A supplier to machine builders wants a small guided pneumatic cylinder it can sell for pushing, lifting and stopping boxes. They expect 5,000 a year. It needs a 50 mm stroke and 170 N of usable push at 6 bar with no side load; lines can reach 10 bar. Customers will also hang tools on it: 10 kg across the stroke, 50 mm ahead of the tool mounting face. At full stroke that point may drop 0.3 mm at most, play included, and the tool may twist no more than 0.1° either way. Bare, it should run at up to 0.8 m/s, adjustable each way; heavy loads can go slower. It has to stop itself at both ends. If it hangs tool-down, parked fully back, a 10 kg load must stay up when the 6 bar supply goes off. The machine's emergency stop dumps the supply.

Parked, with fittings but without tubes, keep it inside 110 mm wide, 90 high and 175 long, and under 1.5 kg. The interfaces are fixed. The base has four M6 threads on 30 x 40 mm with 9 mm centring recesses, and the same holes take M5 screws from above. The left side has four M5 on 40 x 27 with two 7 mm recesses. The tool mounting face has four M5 on 30 x 20 with 7 mm recesses. Air comes through 6 mm tube, filtered but not oiled. The controller wants a 24 V PNP signal at each end of the stroke.

We ship it with a pushing face fitted, at least 85 x 25 mm, that won't scuff cartons. It works indoors in cardboard dust. A fitter should be able to change the piston's seals with hand tools while the unit stays bolted to the machine.

# The design

**Thrust is easy, the overhung load is not**

I start with the push. Seals and bushes take about a tenth, so 170 N usable needs roughly 189 N of air force. At 6 bar a 16 mm bore gives 121 N and a 20 mm bore gives 314 mm² x 0.6 = 188 N. I take 20 mm. A 10 mm piston rod leaves 236 mm² on the front side, so the pull is 141 N. At 10 bar the push rises to 314 N.

The side load decides the rest. A single rod with a keyed section is the shortest layout, but 0.02 mm of radial play on a 5 mm radius lets it twist by 0.23°, and the limit is 0.1°. Two guide rods beside the piston rod, 58 mm apart, twist by 0.02/29, or 0.04°. They cannot come much closer. The fixed 30 mm mounting pattern puts its holes between the centre bore and the guides, with about 2 mm of metal each side of the M6 thread.

At full stroke the load hangs 124 mm ahead of the middle of the front guide bushes. With 58 mm between bush centres, the rear pair takes 100 x 124/58 = 214 N and the front pair 314 N. Two 14 mm steel rods bend by 100 x 124² x 182/(3 x 7.54e8) = 0.12 mm at the load. Play of 0.04 mm in each bush adds 0.11 mm below the true axis, for 0.23 mm in all. With 12 mm rods the bending alone is 0.23 mm and the total 0.34 mm, which is too much. So the guides are 14 mm. They are 133 mm long, because at full stroke they must still fill the rear bushes, which end 78 mm behind the front face.

Ball bushes would cut the drag to a few newtons. I choose oil-filled sintered bronze because a cylinder that stops boxes takes knocks across its rods, and balls pass those on as point loads. Each front bush sees 157 N on 14 x 20 mm, or 0.56 MPa. The price is friction: 528 N of bush load at 0.10 to 0.15 drags 53 to 79 N.

**One block for three parallel bores**

A tube between end plates would need its guides lined up at assembly. I put all three bores in one aluminium 6063-T6 block, 83 x 36 x 91 mm. At 5,000 a year an extrusion makes sense, since it brings the sensor slots and rough bores with it. It is sawn, milled, honed and anodised, and the piston runs on the anodised wall without a liner.

The front bushes are 20 mm outside and the rear ones 18 mm, so the rear ones pass through the front seats and all four seats are bored from one side. The centre bore is open at both ends for honing. Each end steps from 22 mm at the mouth to 21 mm at the cap seat and 20 mm in the running bore, with 30° cones between. The cap's O-ring, 21.6 mm across, passes the ring groove, and the piston seal, 20.4 mm across, passes the air pocket. Neither is cut on the way in.

The caps are turned from aluminium 6061-T6 and held by DIN 472 rings. The top air ports miss the bore, so a 2 mm hole runs down from each to a crescent pocket in the cap seat's wall.

**Stopping, and staying parked**

Air cushioning would need a spear, a seal and a needle at each end. For this energy I use a ring of 98 Shore A polyurethane, moulded and snapped on each cap, standing 0.8 mm proud of the metal. The bare slide weighs 0.68 kg and brings 0.5 x 0.68 x 0.8² = 0.22 J at 0.8 m/s, so I rate the impact at that. A rating of 0.2 J would hold it to 0.76 m/s. At 10 bar the air adds 314 N x 0.62 mm = 0.19 J, so a squeeze of 0.62 mm peaks near 2 x 0.41/0.00062 = 1.3 kN and leaves 0.18 mm before metal meets metal. The retaining ring's ledge in the housing has about 35 mm², so it sees some 38 MPa.

To hold a parked load I consider a rod clamp and a piloted check valve. The clamp holds anywhere in the stroke but adds a sprung mechanism on the rod. The brief asks only for the parked position, so I fit a bought check valve at the front port. The trapped air pulls with 141 N at 6 bar, against 10.68 kg x 9.81 = 105 N. Its pilot needs a line of its own, fed through every stroke and vented only to park. If it hung on the extend line, an emergency stop would trap the front air and drive the slide home.

**The slide**

The piston is two turned aluminium pieces that shut in a ring magnet. The front piece carries a split acetal wear ring and the rear one a double-acting seal. Both sit on the M6 end of a ground stainless steel 303 piston rod. The guide rods are stainless steel 420, hardened, ground and polished. Parked, they stand 38 mm out of the rear, where they could hit a hand. So each runs into a guard there, a closed tube of turned aluminium, 18 mm outside, pressed into the housing. An 8 mm hole in its end lets the air and a hexagon key through.

The yoke is 12 mm steel C45, milled from flat bar and zinc plated. At 8 N m an M6 screw clamps with about 6.7 kN, or 150 MPa under its head, and the M5 threads have to survive tool changes. The yoke locates the guide rods in 14 mm pockets but gives the piston rod a 10.2 mm one. Three rods held tightly in three bores would bind.

The pushing face is a 99 x 32 x 12 mm plate of milled acetal, which is kind to cartons. Four steel sleeves centre it in the 7 mm recesses and take the screws' clamp force, so the plastic does not creep loose.

Bushes, seals, retaining rings, magnet, screws, fittings and sensors are bought. A one-way flow control on each line throttles the exhaust and sets the speed. Two magnetic sensors sit in the top slots, and their leads stay still as the slide moves.

**Building it and getting back in**

The rear bushes go in first, then the front ones, on a mandrel that sizes their bores. The front cap follows, then the piston and rod from the rear, then the rear cap. The guide rods and yoke go on next. A hexagon key in each guide rod's rear end holds it while its screw is tightened, and flats hold the piston rod. The rod guards are then pressed in from the rear. The pusher, sensors and valves come last.

To change the piston's seals, the fitter first vents both chambers: press the stop and the pilot valve's hand override, then slacken the two spare port plugs. If the unit hangs, its load is run down onto the front cushion before that, and comes off once the air is out. The yoke is then propped, since only the middle screw keeps it and the guides from dropping out. With the pusher, the middle screw and the rear ring off, the piston rod is pushed back and drives the rear cap out. It passes between the rod guards, which are 40 mm apart. Guides, guards and valves stay in place.

**Check against the brief**

- Stroke: met, 50 mm between the cushions.
- Push: 188 N less a tenth is 170 N. There is no margin, so to be tested. If it falls short, the bore must grow.
- Side load: carried, but allow 4.5 bar or more to pull it back. That is the cost of plain bushes.
- Droop 0.23 mm and twist 0.04°: inside the limits of 0.3 mm and 0.1° on paper. Both rest on the bush play, so to be tested. Above 0.066 mm of play the droop fails, so the fits must stay below that.
- Speed: not shown yet. The slide weighs 0.68 kg, so 0.22 J just allows 0.8 m/s bare, but whether the 2 mm air ways pass enough has to be worked out. The same energy allows 0.51 m/s with 1 kg and 0.20 m/s with 10 kg. Anything faster needs a shock absorber on the machine.
- Self-stopping: the cushion's squeeze and life are to be tested. A hanging load adds 105 N x 0.62 mm = 0.07 J at the front, and the squeeze there has to be worked out.
- Parked load: held at 6 bar. Below about 4.5 bar it is not, and the leak rate is to be tested. If the load sinks too soon, it needs the rod clamp. A stop in mid-stroke empties both chambers, and a hanging load then sinks. The space under it needs a guard that stays locked until the load is down.
- Size: met, 99 mm wide, about 76 high and 160 long with the rod guards, against 110, 90 and 175.
- Mass: estimated at about 1.3 kg, inside the limit of 1.5 kg; to be weighed.
- 10 bar: the housing's thinnest wall under pressure is 1 mm, between the front spare port's cross hole and the guide bush seat below it. To be proof tested.
- End signals: a sensor at each end reads the magnet through 4 to 5 mm of aluminium. To be tested.
- Pushing face: met in size, 99 x 32 mm against 85 x 25. Scuffing is to be tested on cartons.
- Stopping boxes: not shown. The buyer has to give their weight and speed before the knock can be worked out.
- Unoiled air: the seals go in greased, and how long that lasts is to be tested.
- Mounting patterns, tool face, 6 mm tube and speed setting: met, with the holes on 30 x 40, 40 x 27 and 30 x 20 mm. A plate on the left side must end behind the pusher, which reaches 8 mm past that face.
- Seal change on the machine: met, if the rear is within reach.
- Dust: the piston rod has a wiper but the guide bushes have none, and the rod guards can collect what gets in. To be tested. If the bushes wear, they need wipers too.
- Production at 5,000 a year: not costed.

One more hazard passes to the machine builder. The parked yoke stands 2 mm off the housing and can pinch. A gap of 25 mm would spare a finger, but it would make the unit 183 mm long, and 175 is the limit. So the gap needs a guard on the machine, shaped to suit the tool, and the model below has none. The buyer has yet to agree to that, so it stays open.

**Not yet safe to hang**

The model below shows nothing to keep hands from under a sinking load. How far the guard must reach round the load, and which signal unlocks it, have to be worked out with the machine builder. Until that guard is settled, I don't release the unit for hanging loads.

design.py (build123d, millimetres) builds the pieces and their assembly, and ends with product, the parts list, where each made piece names the folder of its shop programs. Its other words: bodies: what moves as one, the first standing still; joins: how the copies of a body hold; joints: a tree, each at 0 in the pose drawn; holds_by: the pair that keeps a setting, or hand, or load; flexible: thin and springy; stops: copies that meet at the end of a range; followers: pushed along until they touch; springs: their two ends; cables: drawn only; order: each copy with the way it comes from, and how far; show: about six seconds of the product at work; stands: false if it is held, hung or bolted down; mounted: what a wall, door or bench holds; carries: the load of its use; yearly: how many are made in a year; spec: the ratings, loads, sizes and flows of such a product; drives: what moves each axis; tools: tool points with their payload. Part 1 of 2:

FILE: design.py
"""Guided pneumatic cylinder: 20 bore, 50 stroke, plain-bearing guides, with pusher, valves and sensors.

x runs across the guide rods, the yoke extends toward -y, z is up.
The origin is the middle of the housing's lower front edge.
"""
from math import cos, radians, sin, tan

from build123d import *


# Axis
BORE = 20
STROKE = 50
EXTENDED = 28.5
END_JOULES = 0.22  # the most that the slide may bring to either end of its stroke
AXIS_Z = 17
GUIDE_X = 29
RUN_PLAY = 0.04  # off each rod
PRESS = 0.04  # on each pressed-in piece
SLIP = 0.05  # off caps and pilots
LEAD_IN = 0.3
SEAL_LEAD_IN, SEAL_LEAD_ANGLE = 0.4, 30  # at each mouth that a seal enters; the rear bush seats take the same angle
EDGE = 0.2

# Threads: pitch and tap drill
M2_5, M3, M5, M6 = 2.5, 3, 5, 6
PITCH = {M2_5: 0.45, M3: 0.5, M5: 0.8, M6: 1}
TAP_DRILL = {M5: 4.2, M6: 5}
CAP_SCREW = {M5: (8.5, 4), M6: (10, 5)}  # ISO 4762: head, key
SCREW_LENGTH = 16
DRILL_POINT = 140

# Housing
HOUSING_W, HOUSING_H, HOUSING_L = 83, 36, 91
HOUSING_R = 1
SLOT_X, SLOT_DEPTH = 4, 5  # type 8 sensor slots
SLOT_MOUTH, SLOT_W, SLOT_LIP, SLOT_R = 5.3, 6.6, 1.6, 0.4
SLOT_LIP_R = 0.2  # under the lips, small so that they keep a flat for the sensor's nut
CAP_MOUTH_D = 22  # wider than the O-ring, which so passes the ring groove untouched
CAP_MOUTH_LAND, CAP_SHOULDER = 0.5, 0.45  # behind the groove, a cone leads the O-ring in and stops the cap
CAP_SEAT_D = 21  # H8; wider than the piston seal, which so passes the port pocket untouched
SEAT_PAST_POCKET = 0.75
FRONT_HEAD_DEPTH, REAR_HEAD_DEPTH = 12, 7  # to the inner face of each cap's head
RING_GROOVE_D, RING_GROOVE_W = 23, 1.1  # for a DIN 472 ring, 22 x 1
GUIDE_RELIEF_D = 18.75  # between the bushes
GUIDE_EXIT_D = 16
MOUNT_X, MOUNT_Y = 15, (26, 66)
MOUNT_HOLE_D = 5.1  # passes an M5 screw, and is the core hole of the M6 thread
MOUNT_CBORE_D, MOUNT_CBORE_DEPTH = 9, 5.7
MOUNT_THREAD = 12  # M6 from below
BASE_RECESS_D, BASE_RECESS_DEPTH = 9, 2.1  # H7 for centring sleeves
RECESS_D, RECESS_DEPTH = 7, 1.6  # H7 for centring sleeves
SIDE_HOLE_PITCH = 27
SIDE_THREAD, SIDE_DRILL = 8, 10  # depths
PORT_X, PORT_Y = 12, (14, 80.5)  # M5 air ports
PORT_THREAD, PORT_DRILL = 5, 7.5  # depths
FEED_D, FEED_DEPTH = 2, 17  # from each port down to its pocket
POCKET_D, POCKET_W, POCKET_X = 12, 2.5, 7.5  # crescent in the wall of each cap seat
SPARE_PORT_Z, SPARE_THREAD, SPARE_DRILL = 29.5, 5.5, 8  # M5 ports in the right side
SPARE_FACE_D, SPARE_FACE_DEPTH = 9, 0.5  # shallower than the sealing washer, so that a fitting's hexagon stands clear
CROSS_D = 3  # from each spare port to the top port
PLUG_TOP, PLUG_KEY = 2, 2.5

# Guides: oil-filled bushes to ISO 2795, in H7 seats
GUIDE_D = 14
GUIDE_L = 133  # still fills the rear bush at full stroke
BUSH_L = 20
FRONT_BUSH_D = 20
REAR_BUSH_D, REAR_BUSH_Y = 18, 58
GUIDE_KEY, GUIDE_KEY_DEPTH = 6, 5  # hexagon socket in the rear end, which holds the rod as its screw is tightened
GUIDE_KEY_DRILL, GUIDE_KEY_DRILL_DEPTH = 6.2, 8
GUARD_D, GUARD_BORE, GUARD_L, GUARD_WALL = 18, 15, 50, 2  # over the rear end of each guide, which stops 3 short of the end wall
GUARD_SEAT_DEPTH, GUARD_HOLE_D = 7, 8  # the hole lets the air and the hexagon key through
ROD_CHAMFER = 0.5
ROD_THREAD, ROD_DRILL = 14.5, 18  # M6 in the front end of all three rods

# Caps
CAP_HEAD_L, CAP_FLANGE_D = 4.4, 21.8
CAP_SPIGOT_D, CAP_SPIGOT_L = 18, 3  # front cap only
CAP_NECK_D, CAP_NECK_L = 14, 1.3
CAP_BEAD_D, CAP_BEAD_L = 14.8, 0.9  # keeps the cushion on
ORING_BORE, ORING_CORD = 18.5, 1.5
ORING_GROOVE_D, ORING_GROOVE_W, ORING_GROOVE_Z = 18.6, 2, 1.6
WIPER_HOLE_D, WIPER_LIP_L = 12, 0.8
ROD_SEAL_D, ROD_SEAL_GROOVE_W = 14, 3
CAP_THROAT_D = 10.4
ROD_BUSH_D, ROD_BUSH_L = 12, 5
CUSHION_D, CUSHION_L = 18, 3
CUSHION_MOUTH_D, CUSHION_FOOT_L = 15, 1.2
NOTCHES, NOTCH_W, NOTCH_DEPTH = 4, 2, 0.6  # let air in between the cushion and the piston
RING_T, RING_W, RING_OFFSET = 1, 2.5, 0.5  # DIN 472, 22 x 1
RING_LUG_D, RING_HOLE_D, RING_LUG_R, RING_LUG_ANGLE = 4.2, 2, 9.2, 22
RING_TURN = 205

# Piston and rod
ROD_D = 10
ROD_FLATS, ROD_FLATS_L = 9, 8.5  # spanner flats at the front end, which stay ahead of the wiper
ROD_FLATS_R = 3  # their run-out lifts the seal's lips as the rod goes in
STUD_L, STUD_THREAD = 12.5, 9.5  # M6
STUD_CORD, STUD_RING_D, STUD_RING_W = 1, 7.6, 1.3  # O-ring on the stud's plain shank, in the piston's hub
HUB_RELIEF_D, HUB_RELIEF_L = 6.2, 2.5  # keeps the piston's thread off the stud's run-out
PISTON_D = 19.4
LAND = 0.8  # beside the wear ring and the seal
WEAR_GROOVE_D, WEAR_GROOVE_W = 17.6, 2.5
WEAR_RING_D, WEAR_RING_W, WEAR_RING_SPLIT = 19.8, 2.3, 1.2
HOLDER_BORE = 6.1
HUB_D, HUB_PILOT_L = 10, 2.5
MAGNET_D, MAGNET_L, MAGNET_PLAY = 18.5, 2.5, 0.1
SEAL_GROOVE_D, SEAL_GROOVE_W = 14, 2.5
PISTON_BACK_L = 1
PISTON_NECK_D, PISTON_NECK_L = 18, 2  # lets the air from the rear port round the piston
SPANNER_PITCH, SPANNER_HOLE_D, SPANNER_HOLE_DEPTH = 11.5, 2.2, 2.4  # for a face spanner with 2 mm pins
SEAL_SQUEEZE, SEAL_END_PLAY = 0.2, 0.2

# Yoke and pusher
YOKE_W, YOKE_H, YOKE_T = 81, 34, 12
YOKE_BEVEL = 2
YOKE_GAP = 2  # to the housing when retracted; it can pinch, and belongs behind the machine's guard
YOKE_PILOT_DEPTH = 2
ROD_PILOT_D = 10.2  # lets the piston rod find its own line
YOKE_HOLE_D, YOKE_CBORE_D, YOKE_CBORE_DEPTH = 6.6, 11, 6.4  # for M6 cap screws
TOOL_PITCH_X, TOOL_PITCH_Z = 30, 20
SLEEVE_BORE, SLEEVE_PLAY = 5.3, 0.02
SLEEVE_NIP = 0.1  # each screw's head squeezes the pusher by this, then bears on its sleeve
PUSHER_W, PUSHER_H, PUSHER_T = 99, 32, 12
PUSHER_CBORE_D, PUSHER_CBORE_DEPTH = 10, 5.5
PUSHER_HOLE_D = 7.1  # round the sleeves

# Fittings: M5 studs, sockets for 6 mm tube
STUD_REACH, AIRWAY_D = 3.5, 2
WASHER_D, WASHER_T = 8, 0.8
FITTING_HEX, HEX_COLLAR_L = 8, 0.7  # a round collar lies under each hexagon
TUBE_D = 6
CARTRIDGE_D, CARTRIDGE_L = 10.4, 2.4
CARTRIDGE_TAIL_D, CARTRIDGE_TAIL_L = 8.8, 3
COLLAR_D, COLLAR_T, COLLAR_GAP, COLLAR_STEM_D = 11.4, 1.5, 0.8, 7.6
OVAL_COLLAR, OVAL_TURN = (12, 9.6), -60
COLLAR_BARB = 0.4
TUBE_SEAL_AT, TUBE_SEAL_L = 6, 1.4  # behind the mouth of each socket

# One-way flow control
BANJO_D, BANJO_Z, BANJO_TOP = 8.6, 1.6, 15.2
BOLT_D = 6
BOLT_HEX_TOP, BOLT_TOP, BOLT_CROWN_D = 18.8, 20.4, 5
OUTLET_Z, OUTLET_NECK_D, OUTLET_BLEND = 10, 6, 0.8
BARREL_D, BARREL_FROM, BARREL_TO, BARREL_R = 11.2, 6, 17.5, 1.5
SEAM_W, SEAM_H = 0.3, 0.1  # the die's parting line along the barrel
NEEDLE_D, NEEDLE_TOP = M3, 20
NEEDLE_SEAT_Z, NEEDLE_LIFT, NEEDLE_ROOM_D, NEEDLE_ROOM_TOP = 7, 2, 4.4, 12
NEEDLE_RING_Z, NEEDLE_THREAD_Z, SMALL_CORD = 13, 14, 0.8
REAR_OUTLET_TURN, THROTTLE_HEX_TURN = 76, -12
FRONT_OUTLET_RISE = 24

# Piloted check valve
VALVE_D, VALVE_Z, VALVE_TOP, VALVE_SHOULDER, VALVE_FOOT_R = 11, 5.6, 34, 1.1, 0.6
VALVE_HEX, VALVE_HEX_TOP, VALVE_HEX_TURN = 10, 5, 30
BOSS_D, BOSS_NECK_D, BOSS_FROM, BOSS_TO, BOSS_WEB = 9.5, 7, 6.5, 12.5, 3
SUPPLY_Z, PILOT_Z = 15.3, 28.5
VALVE_TURN = 15
VENT_D, VENT_Z = 1.4, 21.3  # opens the room under the pilot piston to the air
PAD_W, PAD_FROM, PAD_TO, PAD_T = 2, 9, 28, 0.1  # raised strip opposite the bosses
LID_FACE_D, LID_DISH_D, LID_DISH_DEPTH = 8.4, 6, 0.15
LID_D, LID_Z, LID_T = 9, 30.2, 3  # under the body's rolled rim
VALVE_CORE_D, CORE_SEAL_Z = 8.4, 7.3  # the body swivels on the core
CORE_CLIP_Z, CORE_CLIP_T, CORE_CLIP_GAP = 10, 0.6, 4  # square wire, half in the core and half in the body
SPRING_Z, SPRING_ROOM_D, POPPET_ROOM_D, SEAT_Z, SEAT_D = 3, 4.2, 5.6, 12, 3.2
POPPET_D, POPPET_T, POPPET_LIFT = 4.4, 1.5, 1.5
POPPET_FACE_T, POPPET_NOSE_D = 0.5, 2
POPPET_LEGS, POPPET_LEG_W, POPPET_LEG_Z = 3, 0.8, 9  # guide the poppet and end its lift
SPRING_D, SPRING_WIRE = 3.8, 0.25  # 10.5 long when free; 0.5 N as fitted and 0.7 N open
PILOT_ROOM_D, PILOT_ROOM_Z = 8, 20.4
PILOT_MOUTH_D, PILOT_MOUTH_Z = 8.6, 27.1  # lets the piston's seal pass the pilot hole
PILOT_PISTON_Z, PILOT_PISTON_T = 24.6, 2.4
PILOT_HUB_D, PILOT_STUB_D = 4.4, 2  # its stops on the body and on the lid
STEM_Z, STEM_SEAL_Z, PIN_D, PIN_GAP = 18.2, 19.3, 1.4, 0.2  # the pin stands clear of the shut poppet
PILOT_SPRING_D, PILOT_SPRING_WIRE = 7, 0.45  # 9.5 long when free; 2.8 N as fitted and 3.7 N open

# Push-in elbow
ELBOW_HEX_TOP, ELBOW_Z = 4.8, 9.8
ELBOW_LEG_D, ELBOW_BARREL_D, ELBOW_FROM, ELBOW_TO = 8.4, 10.4, 5, 12
ELBOW_SPIGOT_D, ELBOW_SPIGOT_L = 5, 2.4
ELBOW_RISE, ELBOW_HEX_TURN = 24, 20

# Sensors and tags
SENSOR_L, SENSOR_W, SENSOR_H = 32, 5, 4.7
SENSOR_NOSE_L, SENSOR_NOSE_H = 2, 3.6
SENSOR_SCREW_AT, SENSOR_SCREW_D, SENSOR_KEY = 20, 4.4, 1.5
SENSOR_THREAD, SENSOR_HEAD_T = M2_5, 1.2
SENSOR_NUT_W, SENSOR_NUT_L, SENSOR_NUT_T = 6.4, 8, 2  # fills the slot and bears on 7 mm2 under its lips
SENSOR_TIP_Y = (81.5, 15)  # for the retracted and the extended end
LEAD_D, LEAD_Z = 2.9, 2
LEAD_BENDS = ((13, 48), (9, 65))
TAG_W, TAG_L, TAG_T, TAG_R = 18, 9, 0.1, 0.8
TAG_X, TAG_Y = 19.5, 40.5

# Worked out
CAP_D = CAP_SEAT_D - SLIP
CAP_FLANGE_L, CAP_CONE_Z = (CAP_MOUTH_LAND + (CAP_SEAT_D / 2 + CAP_SHOULDER - d / 2) / tan(radians(SEAL_LEAD_ANGLE)) for d in (CAP_FLANGE_D, CAP_D))
FRONT_CAP_Y = FRONT_HEAD_DEPTH - CAP_HEAD_L
REAR_CAP_Y = HOUSING_L - REAR_HEAD_DEPTH + CAP_HEAD_L
FRONT_SEAT_DEPTH, REAR_SEAT_DEPTH = (port + POCKET_W / 2 + SEAT_PAST_POCKET for port in (PORT_Y[0], HOUSING_L - PORT_Y[1]))
FRONT_CAP_L = CAP_HEAD_L + CAP_SPIGOT_L + CAP_NECK_L + CAP_BEAD_L
REAR_CAP_L = FRONT_CAP_L - CAP_SPIGOT_L
ORING_Z = ORING_GROOVE_Z + ORING_GROOVE_W / 2
HOLDER_L = WEAR_GROOVE_W + 2 * LAND
HUB_L = HUB_PILOT_L + MAGNET_L + MAGNET_PLAY
PISTON_NECK_Z = HUB_L + LAND + SEAL_GROOVE_W + PISTON_BACK_L
PISTON_L = PISTON_NECK_Z + PISTON_NECK_L
HOLDER_Y = FRONT_HEAD_DEPTH + CAP_SPIGOT_L + CUSHION_L + STROKE - EXTENDED
PISTON_Y = HOLDER_Y + HOLDER_L - HUB_PILOT_L
YOKE_Y = -YOKE_GAP - EXTENDED
ROD_Y = YOKE_Y - YOKE_PILOT_DEPTH
ROD_L = HOLDER_Y - ROD_Y
PUSHER_Y = YOKE_Y - YOKE_T
SLEEVE_L = RECESS_DEPTH + PUSHER_T - PUSHER_CBORE_DEPTH - SLEEVE_NIP
PILOT_TRAVEL = PIN_GAP + POPPET_LIFT
PILOT_SEAL_Z = PILOT_PISTON_Z + PILOT_PISTON_T / 2
LID_SEAL_Z = LID_Z + LID_T / 2
SMALL_GROOVE_DEPTH, SMALL_GROOVE_W = 0.8 * SMALL_CORD, 1.4 * SMALL_CORD
YOKE_RISE = HOUSING_H / 2 - AXIS_Z  # the yoke is centred on the housing, not on the rods
GUIDES = [(-GUIDE_X, AXIS_Z), (GUIDE_X, AXIS_Z)]
MOUNT_HOLES = [(side * MOUNT_X, y) for y in MOUNT_Y for side in (-1, 1)]
SIDE_HOLES = [(y, (HOUSING_H + side * SIDE_HOLE_PITCH) / 2) for y in MOUNT_Y for side in (-1, 1)]
SIDE_RECESSES = [(y, HOUSING_H / 2) for y in MOUNT_Y]
TOOL_HOLES = [(i * TOOL_PITCH_X / 2, k * TOOL_PITCH_Z / 2) for i, k in ((-1, -1), (1, -1), (1, 1), (-1, 1))]
SPANNER_HOLES = [(side * SPANNER_PITCH / 2, 0) for side in (-1, 1)]
UP = (Align.CENTER, Align.CENTER, Align.MIN)
DOWN = (Align.CENTER, Align.CENTER, Align.MAX)


def half_section(*corners):
    """The half section of a round piece about z, from (diameter, z) corners."""
    with BuildSketch(Plane.XZ) as section:
        with BuildLine():
            Polyline(*[(d / 2, z) for d, z in dict.fromkeys(corners)], close=True)
        make_face()
    return section.sketch


def ring_section(bore, outside, length, inner=0.0, outer=0.0, start=0.0):
    """The half section of a plain ring, with its inner and outer edges chamfered."""
    end = start + length
    corners = [(bore, start + inner), (bore + 2 * inner, start), (outside - 2 * outer, start), (outside, start + outer),
               (outside, end - outer), (outside - 2 * outer, end), (bore + 2 * inner, end), (bore, end - inner)]
    return half_section(*corners)


def seat(d, depth, lead_in=LEAD_IN, angle=45):
    """The room of a flat-bottomed hole down from z = 0, its mouth chamfered at that angle to the axis."""
    with BuildPart() as room:
        revolve(half_section((0, 0), (d + 2 * lead_in, 0), (d, -lead_in / tan(radians(angle))), (d, -depth), (0, -depth)), Axis.Z)
    return room.part


def drilled(d, depth):
    """The room of a drilled hole down from z = 0, with the drill's point."""
    half = radians(DRILL_POINT / 2)
    with BuildPart() as room:
        revolve(half_section((0, 0), (d, 0), (d, -depth), (0, -depth - d / 2 * cos(half) / sin(half))), Axis.Z)
    return room.part


def tapped(d, thread, depth):
    """The room of a blind tapped hole down from z = 0."""
    with BuildPart() as room:
        add(seat(d, thread, EDGE))
        add(drilled(TAP_DRILL[d], depth))
    return room.part


def hexagon(across_flats, start, end, turn=0):
    """A hexagon along z with its corners turned off at 30 degrees."""
    corners = across_flats / cos(radians(30))
    drop = (corners - 0.95 * across_flats) / 2 * sin(radians(30)) / cos(radians(30))
    with BuildPart() as nut:
        with BuildSketch(Plane.XY.offset(start)):
            RegularPolygon(across_flats / 2, 6, major_radius=False, rotation=turn)
        extrude(amount=end - start)
        revolve(half_section((0, start), (0.95 * across_flats, start), (corners + 0.1, start + drop), (corners + 0.1, end - drop),
                             (0.95 * across_flats, end), (0, end)), Axis.Z, mode=Mode.INTERSECT)
    return nut.part


def housing_outline():
    """The extruded section without its bores, as x and z."""
    with BuildSketch() as undercut:
        Rectangle(SLOT_W, SLOT_DEPTH - SLOT_LIP, align=(Align.CENTER, Align.MIN))
        fillet(undercut.vertices().group_by(Axis.Y)[0], SLOT_R)
        fillet(undercut.vertices().group_by(Axis.Y)[-1], SLOT_LIP_R)
    with BuildSketch() as outline:
        with Locations((0, HOUSING_H / 2)):
            RectangleRounded(HOUSING_W, HOUSING_H, HOUSING_R)
        with Locations((-SLOT_X, HOUSING_H - SLOT_DEPTH), (SLOT_X, HOUSING_H - SLOT_DEPTH)):
            Rectangle(SLOT_MOUTH, SLOT_DEPTH, align=(Align.CENTER, Align.MIN), mode=Mode.SUBTRACT)
            add(undercut.sketch, mode=Mode.SUBTRACT)
        fillet([v for v in outline.vertices().group_by(Axis.Y)[-1] if abs(v.X) < SLOT_X + SLOT_W], SLOT_R)
    return outline.sketch


def make_housing():
    front = Plane.XZ
    rear = Plane((0, HOUSING_L, 0), x_dir=(1, 0, 0), z_dir=(0, 1, 0))
    top = Plane.XY.offset(HOUSING_H)
    bottom = Plane((0, 0, 0), x_dir=(1, 0, 0), z_dir=(0, 0, -1))
    left = Plane((-HOUSING_W / 2, 0, 0), x_dir=(0, -1, 0), z_dir=(-1, 0, 0))
    right = Plane.YZ.offset(HOUSING_W / 2)
    with BuildPart() as housing:
        with BuildSketch(front):
            add(housing_outline())
            with Locations(*GUIDES):
                Circle(GUIDE_EXIT_D / 2, mode=Mode.SUBTRACT)
            with Locations(Location((0, AXIS_Z), 180)):
                Circle(BORE / 2, mode=Mode.SUBTRACT)
        extrude(amount=-HOUSING_L)
        # Bush seats, each with its lead-in and its shoulder
        with Locations(front), Locations(*GUIDES):
            add(seat(FRONT_BUSH_D, BUSH_L), mode=Mode.SUBTRACT)
            Cylinder(GUIDE_RELIEF_D / 2, REAR_BUSH_Y, align=DOWN, mode=Mode.SUBTRACT)
            with Locations((0, 0, -REAR_BUSH_Y)):
                add(seat(REAR_BUSH_D, BUSH_L, LEAD_IN, SEAL_LEAD_ANGLE), mode=Mode.SUBTRACT)
        with Locations(rear), Locations(*[(x, -z) for x, z in GUIDES]):
            add(seat(GUARD_D, GUARD_SEAT_DEPTH), mode=Mode.SUBTRACT)
        # Each end steps down: mouth with ring groove, cap seat with port pocket, running bore
        for face, z, head, depth in ((front, AXIS_Z, FRONT_HEAD_DEPTH, FRONT_SEAT_DEPTH), (rear, -AXIS_Z, REAR_HEAD_DEPTH, REAR_SEAT_DEPTH)):
            shoulder = head - CAP_HEAD_L + CAP_MOUTH_LAND
            with Locations(face), Locations((0, z)):
                add(seat(CAP_MOUTH_D, shoulder), mode=Mode.SUBTRACT)
                with Locations((0, 0, CAP_HEAD_L - head)):
                    Cylinder(RING_GROOVE_D / 2, RING_GROOVE_W, align=UP, mode=Mode.SUBTRACT)
                with Locations((0, 0, -shoulder)):
                    add(seat(CAP_SEAT_D, depth - shoulder, CAP_SHOULDER, SEAL_LEAD_ANGLE), mode=Mode.SUBTRACT)
                with Locations((0, 0, -depth)):
                    add(seat(BORE, 1, SEAL_LEAD_IN, SEAL_LEAD_ANGLE), mode=Mode.SUBTRACT)
        # Air ways
        with Locations(*[(POCKET_X, y, AXIS_Z) for y in PORT_Y]):
            Cylinder(POCKET_D / 2, POCKET_W, rotation=(90, 0, 0), mode=Mode.SUBTRACT)
        with Locations(top), Locations(*[(PORT_X, y) for y in PORT_Y]):
            add(tapped(M5, PORT_THREAD, PORT_DRILL), mode=Mode.SUBTRACT)
            add(drilled(FEED_D, FEED_DEPTH), mode=Mode.SUBTRACT)
        with Locations(right), Locations(*[(y, SPARE_PORT_Z) for y in PORT_Y]):
            add(seat(SPARE_FACE_D, SPARE_FACE_DEPTH, EDGE), mode=Mode.SUBTRACT)
            add(tapped(M5, SPARE_THREAD, SPARE_DRILL), mode=Mode.SUBTRACT)
            add(drilled(CROSS_D, HOUSING_W / 2 - PORT_X), mode=Mode.SUBTRACT)
        # Mounting from above and below
        with Locations(top), Locations(*MOUNT_HOLES):
            add(seat(MOUNT_CBORE_D, MOUNT_CBORE_DEPTH, EDGE), mode=Mode.SUBTRACT)
            Cylinder(MOUNT_HOLE_D / 2, HOUSING_H, align=DOWN, mode=Mode.SUBTRACT)
        with Locations(bottom), Locations(*[(x, -y) for x, y in MOUNT_HOLES]):
            add(seat(BASE_RECESS_D, BASE_RECESS_DEPTH, EDGE), mode=Mode.SUBTRACT)
            Cylinder(M6 / 2, BASE_RECESS_DEPTH + MOUNT_THREAD, align=DOWN, mode=Mode.SUBTRACT)
        # Mounting from the side
        with Locations(left):
            with Locations(*[(-y, z) for y, z in SIDE_HOLES]):
                add(tapped(M5, SIDE_THREAD, SIDE_DRILL), mode=Mode.SUBTRACT)
            with Locations(*[(-y, z) for y, z in SIDE_RECESSES]):
                add(seat(RECESS_D, RECESS_DEPTH, EDGE), mode=Mode.SUBTRACT)
    return housing.part


def cap(spigot):
    """A plug from its outer face at z = 0: flange, head with O-ring groove, spigot, and the nose for the cushion."""
    neck = CAP_HEAD_L + spigot
    bead = neck + CAP_NECK_L
    end = bead + CAP_BEAD_L
    with BuildPart() as plug:
        revolve(half_section((0, 0), (CAP_FLANGE_D - 2 * EDGE, 0), (CAP_FLANGE_D, EDGE), (CAP_FLANGE_D, CAP_FLANGE_L), (CAP_D, CAP_CONE_Z),
                             (CAP_D, CAP_HEAD_L - LEAD_IN), (CAP_D - 2 * LEAD_IN, CAP_HEAD_L), (0, CAP_HEAD_L)), Axis.Z)
        Cylinder(CAP_SPIGOT_D / 2, neck, align=UP)
        revolve(half_section((0, neck), (CAP_NECK_D, neck), (CAP_NECK_D, bead), (CAP_BEAD_D, bead), (CAP_BEAD_D, end - LEAD_IN),
                             (CAP_BEAD_D - 2 * LEAD_IN, end), (0, end)), Axis.Z)
        revolve(ring_section(ORING_GROOVE_D, CAP_SEAT_D, ORING_GROOVE_W, start=ORING_GROOVE_Z), Axis.Z, mode=Mode.SUBTRACT)
    return plug.part


def make_front_cap():
    with BuildPart() as front_cap:
        add(cap(CAP_SPIGOT_L))
        Cylinder(CAP_THROAT_D / 2, FRONT_CAP_L, align=UP, mode=Mode.SUBTRACT)
        Cylinder(WIPER_HOLE_D / 2, WIPER_LIP_L, align=UP, mode=Mode.SUBTRACT)
        with Locations((0, 0, WIPER_LIP_L)):
            Cylinder(ROD_SEAL_D / 2, ROD_SEAL_GROOVE_W, align=UP, mode=Mode.SUBTRACT)
        with Locations((0, 0, FRONT_CAP_L)):
            add(seat(ROD_BUSH_D, ROD_BUSH_L), mode=Mode.SUBTRACT)
    return front_cap.part


def make_rear_cap():
    return cap(0)


def make_cushion():
    """Polyurethane of 98 Shore A: the rated end impact at 10 bar squeezes it by 0.62, and it stands 0.8 proud of the cap's nose."""
    with BuildPart() as cushion:
        revolve(half_section((CAP_NECK_D, 0), (CUSHION_D, 0), (CUSHION_D, CUSHION_L), (CUSHION_MOUTH_D, CUSHION_L),
                             (CUSHION_MOUTH_D, CUSHION_FOOT_L), (CAP_NECK_D, CUSHION_FOOT_L)), Axis.Z)
        with BuildSketch(Plane.XY.offset(CUSHION_L)):
            with PolarLocations(CUSHION_D / 2, NOTCHES, start_angle=45):
                Rectangle(CUSHION_D / 2, NOTCH_W)
        extrude(amount=-NOTCH_DEPTH, mode=Mode.SUBTRACT)
    return cushion.part


def make_piston_rod():
    d, end = ROD_D - RUN_PLAY, ROD_L + STUD_L
    with BuildPart() as rod:
        revolve(half_section((0, 0), (d - 2 * SEAL_LEAD_IN, 0), (d, SEAL_LEAD_IN / tan(radians(SEAL_LEAD_ANGLE))), (d, ROD_L - EDGE), (d - 2 * EDGE, ROD_L),
                             (M6, ROD_L), (M6, end - ROD_CHAMFER), (M6 - 2 * ROD_CHAMFER, end), (0, end)), Axis.Z)
        add(tapped(M6, ROD_THREAD, ROD_DRILL), rotation=(180, 0, 0), mode=Mode.SUBTRACT)
        with BuildSketch(Plane.YZ):
            with GridLocations(ROD_FLATS + ROD_D, 0, 2, 1):
                RectangleRounded(ROD_D, 2 * (ROD_FLATS_L + ROD_FLATS_R), ROD_FLATS_R)
        extrude(amount=ROD_D, both=True, mode=Mode.SUBTRACT)
    return rod.part


def make_guide_rod():
    with BuildPart() as rod:
        Cylinder((GUIDE_D - RUN_PLAY) / 2, GUIDE_L, align=UP)
        chamfer(rod.edges().filter_by(GeomType.CIRCLE), ROD_CHAMFER)
        add(tapped(M6, ROD_THREAD, ROD_DRILL), rotation=(180, 0, 0), mode=Mode.SUBTRACT)
        with Locations((0, 0, GUIDE_L)):
            add(drilled(GUIDE_KEY_DRILL, GUIDE_KEY_DRILL_DEPTH), mode=Mode.SUBTRACT)
            add(seat(GUIDE_KEY_DRILL, 1, ROD_CHAMFER), mode=Mode.SUBTRACT)
        with BuildSketch(Plane.XY.offset(GUIDE_L)):
            RegularPolygon(GUIDE_KEY / 2, 6, major_radius=False)
        extrude(amount=-GUIDE_KEY_DEPTH, mode=Mode.SUBTRACT)
    return rod.part


def make_rod_guard():
    """A tube from its pressed-in end at z = 0 to its end wall."""
    outside, floor = GUARD_D + PRESS, GUARD_L - GUARD_WALL
    with BuildPart() as guard:
        revolve(half_section((GUARD_BORE, 0), (outside - 2 * LEAD_IN, 0), (outside, LEAD_IN), (outside, GUARD_L - LEAD_IN),
                             (outside - 2 * LEAD_IN, GUARD_L), (GUARD_HOLE_D, GUARD_L), (GUARD_HOLE_D, floor), (GUARD_BORE, floor)), Axis.Z)
    return guard.part


def make_magnet_holder():
    with BuildPart() as holder:
        revolve(ring_section(HOLDER_BORE, PISTON_D, HOLDER_L, EDGE, EDGE), Axis.Z)
        revolve(ring_section(WEAR_GROOVE_D, BORE, WEAR_GROOVE_W, start=LAND), Axis.Z, mode=Mode.SUBTRACT)
        with Locations((0, 0, HOLDER_L)):
            add(seat(HUB_D, HUB_PILOT_L), mode=Mode.SUBTRACT)
    return holder.part


def make_piston():
    hub = HUB_D - SLIP
    with BuildPart() as piston:
        revolve(half_section((M6, 0), (hub - 2 * EDGE, 0), (hub, EDGE), (hub, HUB_L),
                             (PISTON_D - 2 * EDGE, HUB_L), (PISTON_D, HUB_L + EDGE), (PISTON_D, PISTON_NECK_Z - EDGE),
                             (PISTON_D - 2 * EDGE, PISTON_NECK_Z), (PISTON_NECK_D, PISTON_NECK_Z), (PISTON_NECK_D, PISTON_L - EDGE),
                             (PISTON_NECK_D - 2 * EDGE, PISTON_L), (M6 + 2 * EDGE, PISTON_L), (M6, PISTON_L - EDGE)), Axis.Z)
        revolve(ring_section(SEAL_GROOVE_D, BORE, SEAL_GROOVE_W, start=HUB_L + LAND), Axis.Z, mode=Mode.SUBTRACT)
        add(seat(STUD_RING_D, STUD_RING_W, EDGE, SEAL_LEAD_ANGLE), rotation=(180, 0, 0), mode=Mode.SUBTRACT)
        Cylinder(HUB_RELIEF_D / 2, HUB_RELIEF_L, align=UP, mode=Mode.SUBTRACT)
        with Locations(Plane.XY.offset(PISTON_L)), Locations(*SPANNER_HOLES):
            add(drilled(SPANNER_HOLE_D, SPANNER_HOLE_DEPTH), mode=Mode.SUBTRACT)
    return piston.part


def make_wear_ring():
    with BuildPart() as ring:
        with BuildSketch():
            Circle(WEAR_RING_D / 2)
            Circle(WEAR_GROOVE_D / 2, mode=Mode.SUBTRACT)
            with Locations((-BORE / 2, 0)):
                Rectangle(BORE / 2, WEAR_RING_SPLIT, mode=Mode.SUBTRACT)
        extrude(amount=WEAR_RING_W)
    return ring.part


def make_yoke():
    """Lies on its back, the origin on the piston rod's axis."""
    rods = [(-GUIDE_X, 0), (0, 0), (GUIDE_X, 0)]
    with BuildPart() as yoke:
        with BuildSketch() as outline:
            with Locations((0, YOKE_RISE)):
                Rectangle(YOKE_W, YOKE_H)
            chamfer(outline.vertices(), YOKE_BEVEL)
        extrude(amount=YOKE_T)
        chamfer(yoke.edges().group_by(Axis.Z)[0] + yoke.edges().group_by(Axis.Z)[-1], EDGE)
        with Locations(Plane.XY.offset(YOKE_T)):
            with Locations(*rods):
                add(seat(YOKE_CBORE_D, YOKE_CBORE_DEPTH), mode=Mode.SUBTRACT)
                Hole(YOKE_HOLE_D / 2)
            with Locations(*TOOL_HOLES):
                add(seat(RECESS_D, RECESS_DEPTH, EDGE), mode=Mode.SUBTRACT)
                Hole(M5 / 2)
        with Locations(rods[0], rods[2]):
            add(seat(GUIDE_D, YOKE_PILOT_DEPTH), rotation=(180, 0, 0), mode=Mode.SUBTRACT)
        add(seat(ROD_PILOT_D, YOKE_PILOT_DEPTH), rotation=(180, 0, 0), mode=Mode.SUBTRACT)
    return yoke.part


def make_pusher():
    """Lies on its back, the origin in its middle."""
    with BuildPart() as pusher:
        Box(PUSHER_W, PUSHER_H, PUSHER_T, align=UP)
        chamfer(pusher.edges().group_by(Axis.Z)[0] + pusher.edges().group_by(Axis.Z)[-1], LEAD_IN)
        with Locations(Plane.XY.offset(PUSHER_T)), Locations(*TOOL_HOLES):
            Hole(PUSHER_CBORE_D / 2, PUSHER_CBORE_DEPTH)
        with Locations(*TOOL_HOLES):
            add(seat(PUSHER_HOLE_D, PUSHER_T), rotation=(180, 0, 0), mode=Mode.SUBTRACT)
    return pusher.part


def make_centring_sleeve():
    """Locates the pusher on the yoke, and takes the screw's clamp force off the plastic."""
    with BuildPart() as sleeve:
        revolve(ring_section(SLEEVE_BORE, RECESS_D - SLEEVE_PLAY, SLEEVE_L, outer=LEAD_IN), Axis.Z)
    return sleeve.part


# Standard parts


def cap_screw(d):
    head, key = CAP_SCREW[d]
    with BuildPart() as screw:
        revolve(half_section((0, -SCREW_LENGTH), (d - 1.2, -SCREW_LENGTH), (d, 0.6 - SCREW_LENGTH), (d, 0), (head, 0),
                             (head, 0.9 * d), (head - 0.2 * d, d), (0, d)), Axis.Z)
        with BuildSketch(Plane.XY.offset(d)):
            RegularPolygon(key / 2, 6, major_radius=False)
        extrude(amount=-0.55 * d, mode=Mode.SUBTRACT)
    return screw.part


def make_rod_screw():
    return cap_screw(M6)


def make_pusher_screw():
    return cap_screw(M5)


def make_retaining_ring():
    with BuildPart() as ring:
        with BuildSketch():
            Circle(RING_GROOVE_D / 2)
            with Locations((RING_OFFSET, 0)):
                Circle(RING_GROOVE_D / 2 - RING_W, mode=Mode.SUBTRACT)
            with PolarLocations(RING_LUG_R, 2, -RING_LUG_ANGLE, 4 * RING_LUG_ANGLE):
                Circle(RING_LUG_D / 2)
                Circle(RING_HOLE_D / 2, mode=Mode.SUBTRACT)
            with Locations((RING_GROOVE_D / 2, 0)):
                Rectangle(RING_GROOVE_D / 2, RING_LUG_D, mode=Mode.SUBTRACT)
        extrude(amount=RING_T)
    return ring.part


def o_ring(bore, cord):
    with BuildPart() as ring:
        Torus((bore + cord) / 2, cord / 2)
    return ring.part


def make_cap_o_ring():
    return o_ring(ORING_BORE, ORING_CORD)


def make_stud_o_ring():
    return o_ring(M6, STUD_CORD)


def make_rod_seal():
    """The wiper lip stands out toward -z, the two sealing lips face the chamber."""
    lip, rim, w = ROD_D - 2 * SEAL_SQUEEZE, ROD_SEAL_D + 2 * SEAL_SQUEEZE, ROD_SEAL_GROOVE_W - SEAL_END_PLAY
    with BuildPart() as seal:
        revolve(half_section((lip, -WIPER_LIP_L), (ROD_D + 0.8, -WIPER_LIP_L), (WIPER_HOLE_D - 0.2, 0), (ROD_SEAL_D, 0), (rim, w - 0.5),
                             (ROD_SEAL_D - 0.6, w), (ROD_D + 2.6, w), (ROD_D + 2, w - 1), (ROD_D + 1.4, w), (ROD_D + 0.6, w),
                             (lip, w - 0.5), (ROD_D + 0.4, 0.6)), Axis.Z)
    return seal.part


def make_piston_seal():
    """A waisted ring with a sealing bead inside and outside."""
    foot, crown, w = SEAL_GROOVE_D - 2 * SEAL_SQUEEZE, BORE + 2 * SEAL_SQUEEZE, SEAL_GROOVE_W - SEAL_END_PLAY
    waist = (foot + crown) / 2
    flank = [(foot, 0.7), (foot + 1.2, 0), (waist - 1, 0), (waist, 0.4), (waist + 1, 0), (crown - 1.4, 0), (crown, 0.8)]
    with BuildPart() as seal:
        revolve(half_section(*[(d, z - w / 2) for d, z in flank], *[(d, w / 2 - z) for d, z in reversed(flank)]), Axis.Z)
    return seal.part


def guide_bush(seat_d):
    """The bore is drawn as the fitting mandrel leaves it."""
    with BuildPart() as bush:
        revolve(ring_section(GUIDE_D, seat_d + PRESS, BUSH_L, LEAD_IN, LEAD_IN), Axis.Z)
    return bush.part


def make_front_bush():
    return guide_bush(FRONT_BUSH_D)


def make_rear_bush():
    return guide_bush(REAR_BUSH_D)


def make_rod_bush():
    with BuildPart() as bush:
        revolve(ring_section(ROD_D, ROD_BUSH_D + PRESS, ROD_BUSH_L, EDGE, LEAD_IN), Axis.Z)
    return bush.part


def make_magnet():
    with BuildPart() as magnet:
        revolve(ring_section(HUB_D, MAGNET_D, MAGNET_L), Axis.Z)
    return magnet.part


def make_sealing_washer():
    with BuildPart() as washer:
        revolve(ring_section(M5 + SLIP, WASHER_D, WASHER_T), Axis.Z)
    return washer.part


# Bought valves and fittings: z = 0 is the face that they are screwed into, their outlets point along x


def stud_section(flange, top):
    return half_section((0, -STUD_REACH), (M5 - 1, -STUD_REACH), (M5, 0.5 - STUD_REACH), (M5, WASHER_T), (flange, WASHER_T), (flange, top), (0, top))


def make_port_plug():
    with BuildPart() as plug:
        revolve(stud_section(WASHER_D, PLUG_TOP), Axis.Z)
        chamfer(plug.edges().sort_by(Axis.Z)[-1], LEAD_IN)
        with BuildSketch(Plane.XY.offset(PLUG_TOP)):
            RegularPolygon(PLUG_KEY / 2, 6, major_radius=False)
        extrude(amount=-PLUG_KEY, mode=Mode.SUBTRACT)
    return plug.part


def make_throttle_bolt():
    """The hollow bolt with the needle's seat; the lip that lets the supply air bypass the needle is left out"""
    with BuildPart() as bolt:
        revolve(stud_section(BANJO_D - EDGE, BANJO_Z), Axis.Z)
        with Locations((0, 0, BANJO_Z)):
            Cylinder(BOLT_D / 2, BANJO_TOP - BANJO_Z, align=UP)
        with Locations((0, 0, BANJO_TOP)):
            Cylinder(FITTING_HEX / 2, HEX_COLLAR_L, align=UP)
        add(hexagon(FITTING_HEX, BANJO_TOP + HEX_COLLAR_L, BOLT_HEX_TOP, THROTTLE_HEX_TURN))
        with Locations((0, 0, BOLT_HEX_TOP)):
            Cone(FITTING_HEX / 2 - 0.5, BOLT_CROWN_D / 2, BOLT_TOP - BOLT_HEX_TOP, align=UP)
        revolve(half_section((0, -STUD_REACH), (AIRWAY_D, -STUD_REACH), (AIRWAY_D, NEEDLE_SEAT_Z), (NEEDLE_ROOM_D, NEEDLE_SEAT_Z),
                             (NEEDLE_ROOM_D, NEEDLE_ROOM_TOP), (NEEDLE_D, NEEDLE_ROOM_TOP), (NEEDLE_D, BOLT_TOP), (0, BOLT_TOP)), Axis.Z, mode=Mode.SUBTRACT)
        with Locations((0, 0, NEEDLE_RING_Z)):
            Cylinder(NEEDLE_D / 2 + SMALL_GROOVE_DEPTH, SMALL_GROOVE_W, mode=Mode.SUBTRACT)
        with Locations(Plane.YZ), Locations((0, OUTLET_Z)):
            Cylinder(AIRWAY_D / 2 + EDGE, BOLT_D, align=UP, mode=Mode.SUBTRACT)
    return bolt.part


def make_throttle_needle():
    shut = NEEDLE_SEAT_Z + NEEDLE_LIFT  # where the cone has the seat's diameter
    with BuildPart() as needle:
        revolve(half_section((0, shut - 1), (2 * AIRWAY_D - NEEDLE_D, shut - 1), (NEEDLE_D, shut + 1), (NEEDLE_D, NEEDLE_TOP), (0, NEEDLE_TOP)), Axis.Z)
        with Locations((0, 0, NEEDLE_TOP)):
            Box(0.6, NEEDLE_D, 0.8, align=DOWN, mode=Mode.SUBTRACT)
    return needle.part


def make_throttle_seal():
    return o_ring(NEEDLE_D - EDGE, SMALL_CORD)


def socket_room(floor, mouth):
    """The room for the tube, its seal, the barb of its release collar and the tail of the cartridge, along x."""
    with BuildPart() as room:
        with Locations(Plane.YZ):
            Cylinder(AIRWAY_D / 2 + EDGE, floor, align=UP)
            with Locations((0, 0, mouth)):
                Cylinder(TUBE_D / 2, mouth - floor, align=DOWN)
                Cylinder(CARTRIDGE_TAIL_D / 2, TUBE_SEAL_AT, align=DOWN)
    return room.part


def make_throttle_banjo():
    with BuildPart() as barrel:
        Cylinder(BARREL_D / 2, BARREL_TO - BARREL_FROM, align=UP)
        fillet(barrel.edges().sort_by(Axis.Z)[0], BARREL_R)
        with Locations((0, 0, BARREL_R)):
            Box(SEAM_W, BARREL_D + 2 * SEAM_H, BARREL_TO - BARREL_FROM - BARREL_R, align=UP)
    with BuildPart() as banjo:
        with Locations((0, 0, BANJO_Z)):
            Cylinder(BANJO_D / 2, BANJO_TOP - BANJO_Z, rotation=(0, 0, 180), align=UP)
        chamfer(banjo.edges().filter_by(GeomType.CIRCLE), LEAD_IN)
        with Locations(Plane.YZ), Locations((0, OUTLET_Z)):
            Cylinder(OUTLET_NECK_D / 2, BARREL_FROM, align=UP)
        fillet(banjo.edges().filter_by(GeomType.BSPLINE), OUTLET_BLEND)
        with Locations(Plane.YZ), Locations((0, OUTLET_Z, BARREL_FROM)):
            add(barrel.part)
        Cylinder(BOLT_D / 2, BANJO_TOP, align=UP, mode=Mode.SUBTRACT)
        with Locations((0, 0, OUTLET_Z)):
            add(socket_room(BARREL_FROM + 1.5, BARREL_TO), mode=Mode.SUBTRACT)
    return banjo.part


def cartridge(d):
    with BuildPart() as rim:
        revolve(ring_section(COLLAR_STEM_D, d, CARTRIDGE_L, outer=LEAD_IN), Axis.Z)
        revolve(ring_section(d - 0.8, d + 1, 0.5, start=CARTRIDGE_L / 2), Axis.Z, mode=Mode.SUBTRACT)
        revolve(ring_section(COLLAR_STEM_D, CARTRIDGE_TAIL_D + PRESS, CARTRIDGE_TAIL_L, start=-CARTRIDGE_TAIL_L), Axis.Z)
    return rim.part


def tube_seal():
    """A lip ring that presses on the socket's wall and, once it is pushed in, on the tube."""
    lip, rim, back = TUBE_D - 2 * SEAL_SQUEEZE, CARTRIDGE_TAIL_D + 2 * SEAL_SQUEEZE, -TUBE_SEAL_AT
    with BuildPart() as seal:
        revolve(half_section((lip, back), (CARTRIDGE_TAIL_D, back), (rim, back + TUBE_SEAL_L / 2), (CARTRIDGE_TAIL_D, back + TUBE_SEAL_L),
                             (TUBE_D + 1, back + TUBE_SEAL_L), (lip, back + LEAD_IN)), Axis.Z)
    return seal.part


def make_throttle_tube_seal():
    return tube_seal()


def make_elbow_tube_seal():
    return tube_seal()


def make_throttle_cartridge():
    return cartridge(CARTRIDGE_D)


def make_elbow_cartridge():
    return cartridge(OVAL_COLLAR[1])


def collar(long, short):
    barb = -CARTRIDGE_TAIL_L
    with BuildPart() as release:
        with BuildSketch(Plane.XY.offset(CARTRIDGE_L + COLLAR_GAP)):
            Circle(long / 2) if long == short else Ellipse(long / 2, short / 2)
        extrude(amount=COLLAR_T)
        chamfer(release.edges().group_by(Axis.Z)[-1], LEAD_IN)
        revolve(half_section((0, barb - COLLAR_GAP), (COLLAR_STEM_D - EDGE, barb - COLLAR_GAP), (COLLAR_STEM_D + 2 * COLLAR_BARB, barb), (COLLAR_STEM_D, barb),
                             (COLLAR_STEM_D, CARTRIDGE_L + COLLAR_GAP), (0, CARTRIDGE_L + COLLAR_GAP)), Axis.Z)
        with Locations((0, 0, CARTRIDGE_L + COLLAR_GAP + COLLAR_T)):
            add(seat(TUBE_D, 2 * TUBE_D, EDGE), mode=Mode.SUBTRACT)
    return release.part


def make_throttle_collar():
    return collar(COLLAR_D, COLLAR_D)


def make_elbow_collar():
    return collar(*OVAL_COLLAR)


def elbow_spigot():
    """The barbed spigot on which the elbow swivels."""
    barb, end = ELBOW_HEX_TOP + ELBOW_SPIGOT_L / 2, ELBOW_HEX_TOP + ELBOW_SPIGOT_L
    return half_section((0, ELBOW_HEX_TOP), (ELBOW_SPIGOT_D, ELBOW_HEX_TOP), (ELBOW_SPIGOT_D, barb), (ELBOW_SPIGOT_D + 2 * COLLAR_BARB, barb),
                        (ELBOW_SPIGOT_D - EDGE, end), (0, end))


def make_elbow_stud():
    with BuildPart() as stud:
        revolve(stud_section(ELBOW_SPIGOT_D, ELBOW_HEX_TOP), Axis.Z)
        with Locations((0, 0, WASHER_T)):
            Cylinder(FITTING_HEX / 2, HEX_COLLAR_L, align=UP)
        add(hexagon(FITTING_HEX, WASHER_T + HEX_COLLAR_L, ELBOW_HEX_TOP, ELBOW_HEX_TURN))
        revolve(elbow_spigot(), Axis.Z)
        Hole(AIRWAY_D / 2)
    return stud.part


def make_elbow_body():
    with BuildPart() as elbow:
        with Locations(Plane.YZ), Locations((0, ELBOW_Z, ELBOW_FROM)):
            Cylinder(ELBOW_BARREL_D / 2, ELBOW_TO - ELBOW_FROM, align=UP)
        chamfer(elbow.edges().sort_by(Axis.X)[0], 0.9)
        with Locations(Plane.YZ), Locations((0, ELBOW_Z)):
            Cylinder(ELBOW_LEG_D / 2 - EDGE, ELBOW_FROM, align=UP)
        with BuildSketch(Plane.XZ) as leg:
            with Locations((0, ELBOW_HEX_TOP)):
                Rectangle(ELBOW_LEG_D / 2, ELBOW_Z - ELBOW_HEX_TOP + ELBOW_LEG_D / 2, align=Align.MIN)
            fillet(leg.vertices().group_by(Axis.Y)[-1].sort_by(Axis.X)[-1], ELBOW_LEG_D / 2 - 1)
        revolve(axis=Axis.Z)
        revolve(elbow_spigot(), Axis.Z, mode=Mode.SUBTRACT)
        Cylinder(AIRWAY_D / 2 + 2 * EDGE, ELBOW_Z + AIRWAY_D, align=UP, mode=Mode.SUBTRACT)
        with Locations((0, 0, ELBOW_Z)):
            add(socket_room(ELBOW_FROM - 2, ELBOW_TO), mode=Mode.SUBTRACT)
    return elbow.part


def small_groove(bore, z):
    """The half section of the groove for a small O-ring that seals in that bore."""
    return ring_section(bore - 2 * SMALL_GROOVE_DEPTH, bore + 1, SMALL_GROOVE_W, start=z - SMALL_GROOVE_W / 2)


def small_o_ring(bore):
    return o_ring(bore - 2 * SMALL_GROOVE_DEPTH, SMALL_CORD)


def clip_groove(inside, outside):
    width = CORE_CLIP_T + 2 * SLIP
    return ring_section(inside, outside, width, start=CORE_CLIP_Z - width / 2)


def make_check_valve_core():
    """The stud with its hexagon, and a cup, open at the top, for the poppet and its spring."""
    ledge = POPPET_LEG_Z - POPPET_LIFT
    with BuildPart() as core:
        revolve(stud_section(VALVE_CORE_D - SLIP, SEAT_Z), Axis.Z)
        chamfer(core.edges().sort_by(Axis.Z)[-1], LEAD_IN)
        add(hexagon(VALVE_HEX, WASHER_T, VALVE_HEX_TOP, VALVE_HEX_TURN))
        revolve(half_section((0, -STUD_REACH), (AIRWAY_D, -STUD_REACH), (AIRWAY_D, SPRING_Z), (SPRING_ROOM_D, SPRING_Z), (SPRING_ROOM_D, ledge),
                             (POPPET_ROOM_D, ledge), (POPPET_ROOM_D, SEAT_Z), (0, SEAT_Z)), Axis.Z, mode=Mode.SUBTRACT)
        revolve(small_groove(VALVE_CORE_D, CORE_SEAL_Z), Axis.Z, mode=Mode.SUBTRACT)
        revolve(clip_groove(VALVE_CORE_D - 2 * CORE_CLIP_T - SLIP, VALVE_D), Axis.Z, mode=Mode.SUBTRACT)
    return core.part


def make_check_valve_clip():
    """Closes into the core's groove as the body is pushed on, and springs out into the body's."""
    with BuildPart() as clip:
        revolve(ring_section(VALVE_CORE_D - CORE_CLIP_T, VALVE_CORE_D + CORE_CLIP_T, CORE_CLIP_T, start=-CORE_CLIP_T / 2), Axis.Z)
        Box(VALVE_D, CORE_CLIP_GAP, VALVE_D, align=(Align.MIN, Align.CENTER, Align.CENTER), mode=Mode.SUBTRACT)
    return clip.part


def make_check_valve_lid():
    rim, top = LID_Z + LID_T, VALVE_TOP + LEAD_IN
    with BuildPart() as lid:
        revolve(half_section((0, LID_Z), (LID_D + PRESS, LID_Z), (LID_D + PRESS, rim), (LID_FACE_D, rim), (LID_FACE_D, VALVE_TOP),
                             (LID_FACE_D - 2 * LEAD_IN, top), (0, top)), Axis.Z)
        revolve(small_groove(LID_D, LID_SEAL_Z), Axis.Z, mode=Mode.SUBTRACT)
        with Locations((0, 0, top)):
            Hole(LID_DISH_D / 2, LID_DISH_DEPTH)
    return lid.part


def make_check_valve_seal():
    return small_o_ring(VALVE_CORE_D)


def make_check_valve_lid_seal():
    return small_o_ring(LID_D)

def make_check_valve_body():
    """Takes the core from below and the pilot piston from above; its rim is then rolled over the lid."""
    bosses = [(0, SUPPLY_Z), (0, PILOT_Z)]
    with BuildPart() as body:
        with Locations((0, 0, VALVE_Z)):
            Cylinder(VALVE_D / 2, VALVE_TOP - VALVE_Z, align=UP)
        chamfer(body.edges().sort_by(Axis.Z)[-1], VALVE_SHOULDER)
        fillet(body.edges().sort_by(Axis.Z)[0], VALVE_FOOT_R)
        with Locations(Plane.YZ), Locations(*bosses):
            Cylinder(BOSS_NECK_D / 2, BOSS_FROM, align=UP)
            with Locations((0, 0, BOSS_FROM)):
                Cone(BOSS_NECK_D / 2, BOSS_D / 2, 1, align=UP)
            with Locations((0, 0, BOSS_TO)):
                Cylinder(BOSS_D / 2, BOSS_TO - BOSS_FROM - 1, align=DOWN)
        with Locations((0, 0, SUPPLY_Z)):
            Box(BOSS_TO - 1, BOSS_WEB, PILOT_Z - SUPPLY_Z, align=(Align.MIN, Align.CENTER, Align.MIN))
        with Locations((0, 0, PAD_FROM)):
            Box(VALVE_D / 2 + PAD_T, PAD_W, PAD_TO - PAD_FROM, align=(Align.MAX, Align.CENTER, Align.MIN))
        # From below: the core's bore, which ends in the poppet's seat
        with Locations((0, 0, VALVE_Z)):
            add(seat(VALVE_CORE_D, SEAT_Z - VALVE_Z, SEAL_LEAD_IN, SEAL_LEAD_ANGLE), rotation=(180, 0, 0), mode=Mode.SUBTRACT)
        revolve(clip_groove(SEAT_D, VALVE_CORE_D + CORE_CLIP_T), Axis.Z, mode=Mode.SUBTRACT)
        # From above: the lid's seat, the pilot's cylinder and the stem's guide
        revolve(half_section((0, PILOT_MOUTH_Z), (PILOT_MOUTH_D, PILOT_MOUTH_Z), (PILOT_MOUTH_D, LID_Z), (LID_D, LID_Z), (LID_D, LID_Z + LID_T),
                             (LID_FACE_D, LID_Z + LID_T), (LID_FACE_D, VALVE_TOP), (0, VALVE_TOP)), Axis.Z, mode=Mode.SUBTRACT)
        with Locations((0, 0, PILOT_MOUTH_Z)):
            add(seat(PILOT_ROOM_D, PILOT_MOUTH_Z - PILOT_ROOM_Z, EDGE, SEAL_LEAD_ANGLE), mode=Mode.SUBTRACT)
        with Locations((0, 0, PILOT_ROOM_Z)):
            add(seat(SEAT_D, PILOT_ROOM_Z - SEAT_Z, EDGE, SEAL_LEAD_ANGLE), mode=Mode.SUBTRACT)
        # Supply port, pilot port and vent
        with Locations(Plane.YZ), Locations(*bosses):
            Cylinder(AIRWAY_D / 2 + EDGE, BOSS_TO, align=UP, mode=Mode.SUBTRACT)
            with Locations((0, 0, BOSS_TO)):
                add(seat(M5, PORT_THREAD, EDGE), mode=Mode.SUBTRACT)
        with Locations(Plane.XZ), Locations((0, VENT_Z)):
            Cylinder(VENT_D / 2, VALVE_D, align=UP, mode=Mode.SUBTRACT)
    return body.part


def make_check_valve_poppet():
    """Free of the pilot piston: supply air alone lifts it off its seat, from 0.6 bar on."""
    face = SEAT_Z - POPPET_FACE_T
    with BuildPart() as poppet:
        with BuildSketch(Plane.XY.offset(POPPET_LEG_Z)):
            with PolarLocations(POPPET_ROOM_D / 2, POPPET_LEGS):
                Rectangle(POPPET_ROOM_D - SPRING_D - EDGE, POPPET_LEG_W)
            Circle((POPPET_ROOM_D - 2 * SLIP) / 2, mode=Mode.INTERSECT)
        extrude(amount=face - POPPET_LEG_Z)
        revolve(half_section((0, SEAT_Z - POPPET_T), (POPPET_D, SEAT_Z - POPPET_T), (POPPET_D, face), (POPPET_NOSE_D, face),
                             (POPPET_NOSE_D, SEAT_Z), (0, SEAT_Z)), Axis.Z)
    return poppet.part


def make_check_valve_poppet_face():
    with BuildPart() as face:
        revolve(ring_section(POPPET_NOSE_D, POPPET_D, POPPET_FACE_T, start=SEAT_Z - POPPET_FACE_T), Axis.Z)
    return face.part


def make_check_valve_pilot_piston():
    """The pilot pushes on its 50 mm2; the line pushes back only on the 8 mm2 of its sealed stem, for the room between is vented."""
    stem, crown, hub = SEAT_D - RUN_PLAY, PILOT_ROOM_D - RUN_PLAY, PILOT_ROOM_Z + PILOT_TRAVEL
    tip, top = SEAT_Z + PIN_GAP, PILOT_PISTON_Z + PILOT_PISTON_T
    with BuildPart() as pilot:
        revolve(half_section((0, tip), (PIN_D, tip), (PIN_D, STEM_Z), (stem, STEM_Z), (stem, hub), (PILOT_HUB_D, hub), (PILOT_HUB_D, PILOT_PISTON_Z),
                             (crown, PILOT_PISTON_Z), (crown, top), (PILOT_STUB_D, top), (PILOT_STUB_D, LID_Z), (0, LID_Z)), Axis.Z)
        revolve(small_groove(SEAT_D, STEM_SEAL_Z), Axis.Z, mode=Mode.SUBTRACT)
        revolve(small_groove(PILOT_ROOM_D, PILOT_SEAL_Z), Axis.Z, mode=Mode.SUBTRACT)
    return pilot.part


def make_check_valve_pilot_seal():
    return small_o_ring(PILOT_ROOM_D)


def make_check_valve_stem_seal():
    return small_o_ring(SEAT_D)


def coil_spring(d, wire, length):
    with BuildPart() as spring:
        revolve(ring_section(d - 2 * wire, d, length), Axis.Z)
    return spring.part


def make_check_valve_spring():
    return coil_spring(SPRING_D, SPRING_WIRE, SEAT_Z - POPPET_T - SPRING_Z)


def make_check_valve_pilot_spring():
    return coil_spring(PILOT_SPRING_D, PILOT_SPRING_WIRE, PILOT_PISTON_Z - PILOT_ROOM_Z)


# Bought sensors: they lie on the floor of the slot, from the tip at y = 0 toward the lead


def make_sensor_screw():
    """Its tip bears on the floor of the slot and lifts the nut against the lips."""
    head = SENSOR_H - SENSOR_HEAD_T
    with BuildPart() as screw:
        revolve(half_section((0, 0), (SENSOR_THREAD - 2 * LEAD_IN, 0), (SENSOR_THREAD, LEAD_IN), (SENSOR_THREAD, head),
                             (SENSOR_SCREW_D, head), (SENSOR_SCREW_D, SENSOR_H), (0, SENSOR_H)), Axis.Z)
        with BuildSketch(Plane.XY.offset(SENSOR_H)):
            RegularPolygon(SENSOR_KEY / 2, 6, major_radius=False)
        extrude(amount=-SENSOR_KEY, mode=Mode.SUBTRACT)
    return screw.part


def make_sensor_nut():
    with BuildPart() as nut:
        Box(SENSOR_NUT_W, SENSOR_NUT_L, SENSOR_NUT_T, align=DOWN)
        chamfer(nut.edges().filter_by(Axis.Y), 0.1)
        Hole(SENSOR_THREAD / 2)
    return nut.part


def make_sensor_case():
    with BuildPart() as case:
        Box(SENSOR_W, SENSOR_L, SENSOR_H, align=(Align.CENTER, Align.MIN, Align.MIN))
        chamfer(case.edges().filter_by(Axis.Y), EDGE)
        Box(SENSOR_W - 1, SENSOR_L + SENSOR_NOSE_L, SENSOR_NOSE_H, align=(Align.CENTER, Align.MIN, Align.MIN))
        with Locations((0, SENSOR_SCREW_AT, SENSOR_H)):
            CounterBoreHole(SENSOR_THREAD / 2 + SLIP, SENSOR_SCREW_D / 2 + SLIP, SENSOR_HEAD_T + 0.1)
        with Locations((0, SENSOR_SCREW_AT, SLOT_DEPTH - SLOT_LIP)):
            Box(SENSOR_NUT_W, SENSOR_NUT_L, SENSOR_NUT_T, align=DOWN, mode=Mode.SUBTRACT)
    return case.part


def make_tag():
    with BuildPart() as tag:
        with BuildSketch():
            RectangleRounded(TAG_W, TAG_L, TAG_R)
        extrude(amount=TAG_T)
    return tag.part


# Places


def rearward(y, x=0, z=AXIS_Z):
    """On a line along the stroke, the piece's z toward the rear."""
    return Location((x, y, z), (-90, 0, 0))


def forward(y, x=0, z=AXIS_Z):
    """On a line along the stroke, the piece's z toward the pusher."""
    return Location((x, y, z), (90, 0, 0))


def along_x(x, z):
    return Location((x, 0, z), (0, 90, 0))


def point(place, x=0, y=0, z=0):
    return [round(v, 3) for v in (place * Pos(x, y, z)).position]


def way(place, x=0, y=0, z=0):
    return [round(v, 5) for v in (place * Pos(x, y, z)).position - place.position]


check_valve = Location((PORT_X, PORT_Y[0], HOUSING_H), (0, 0, VALVE_TURN))
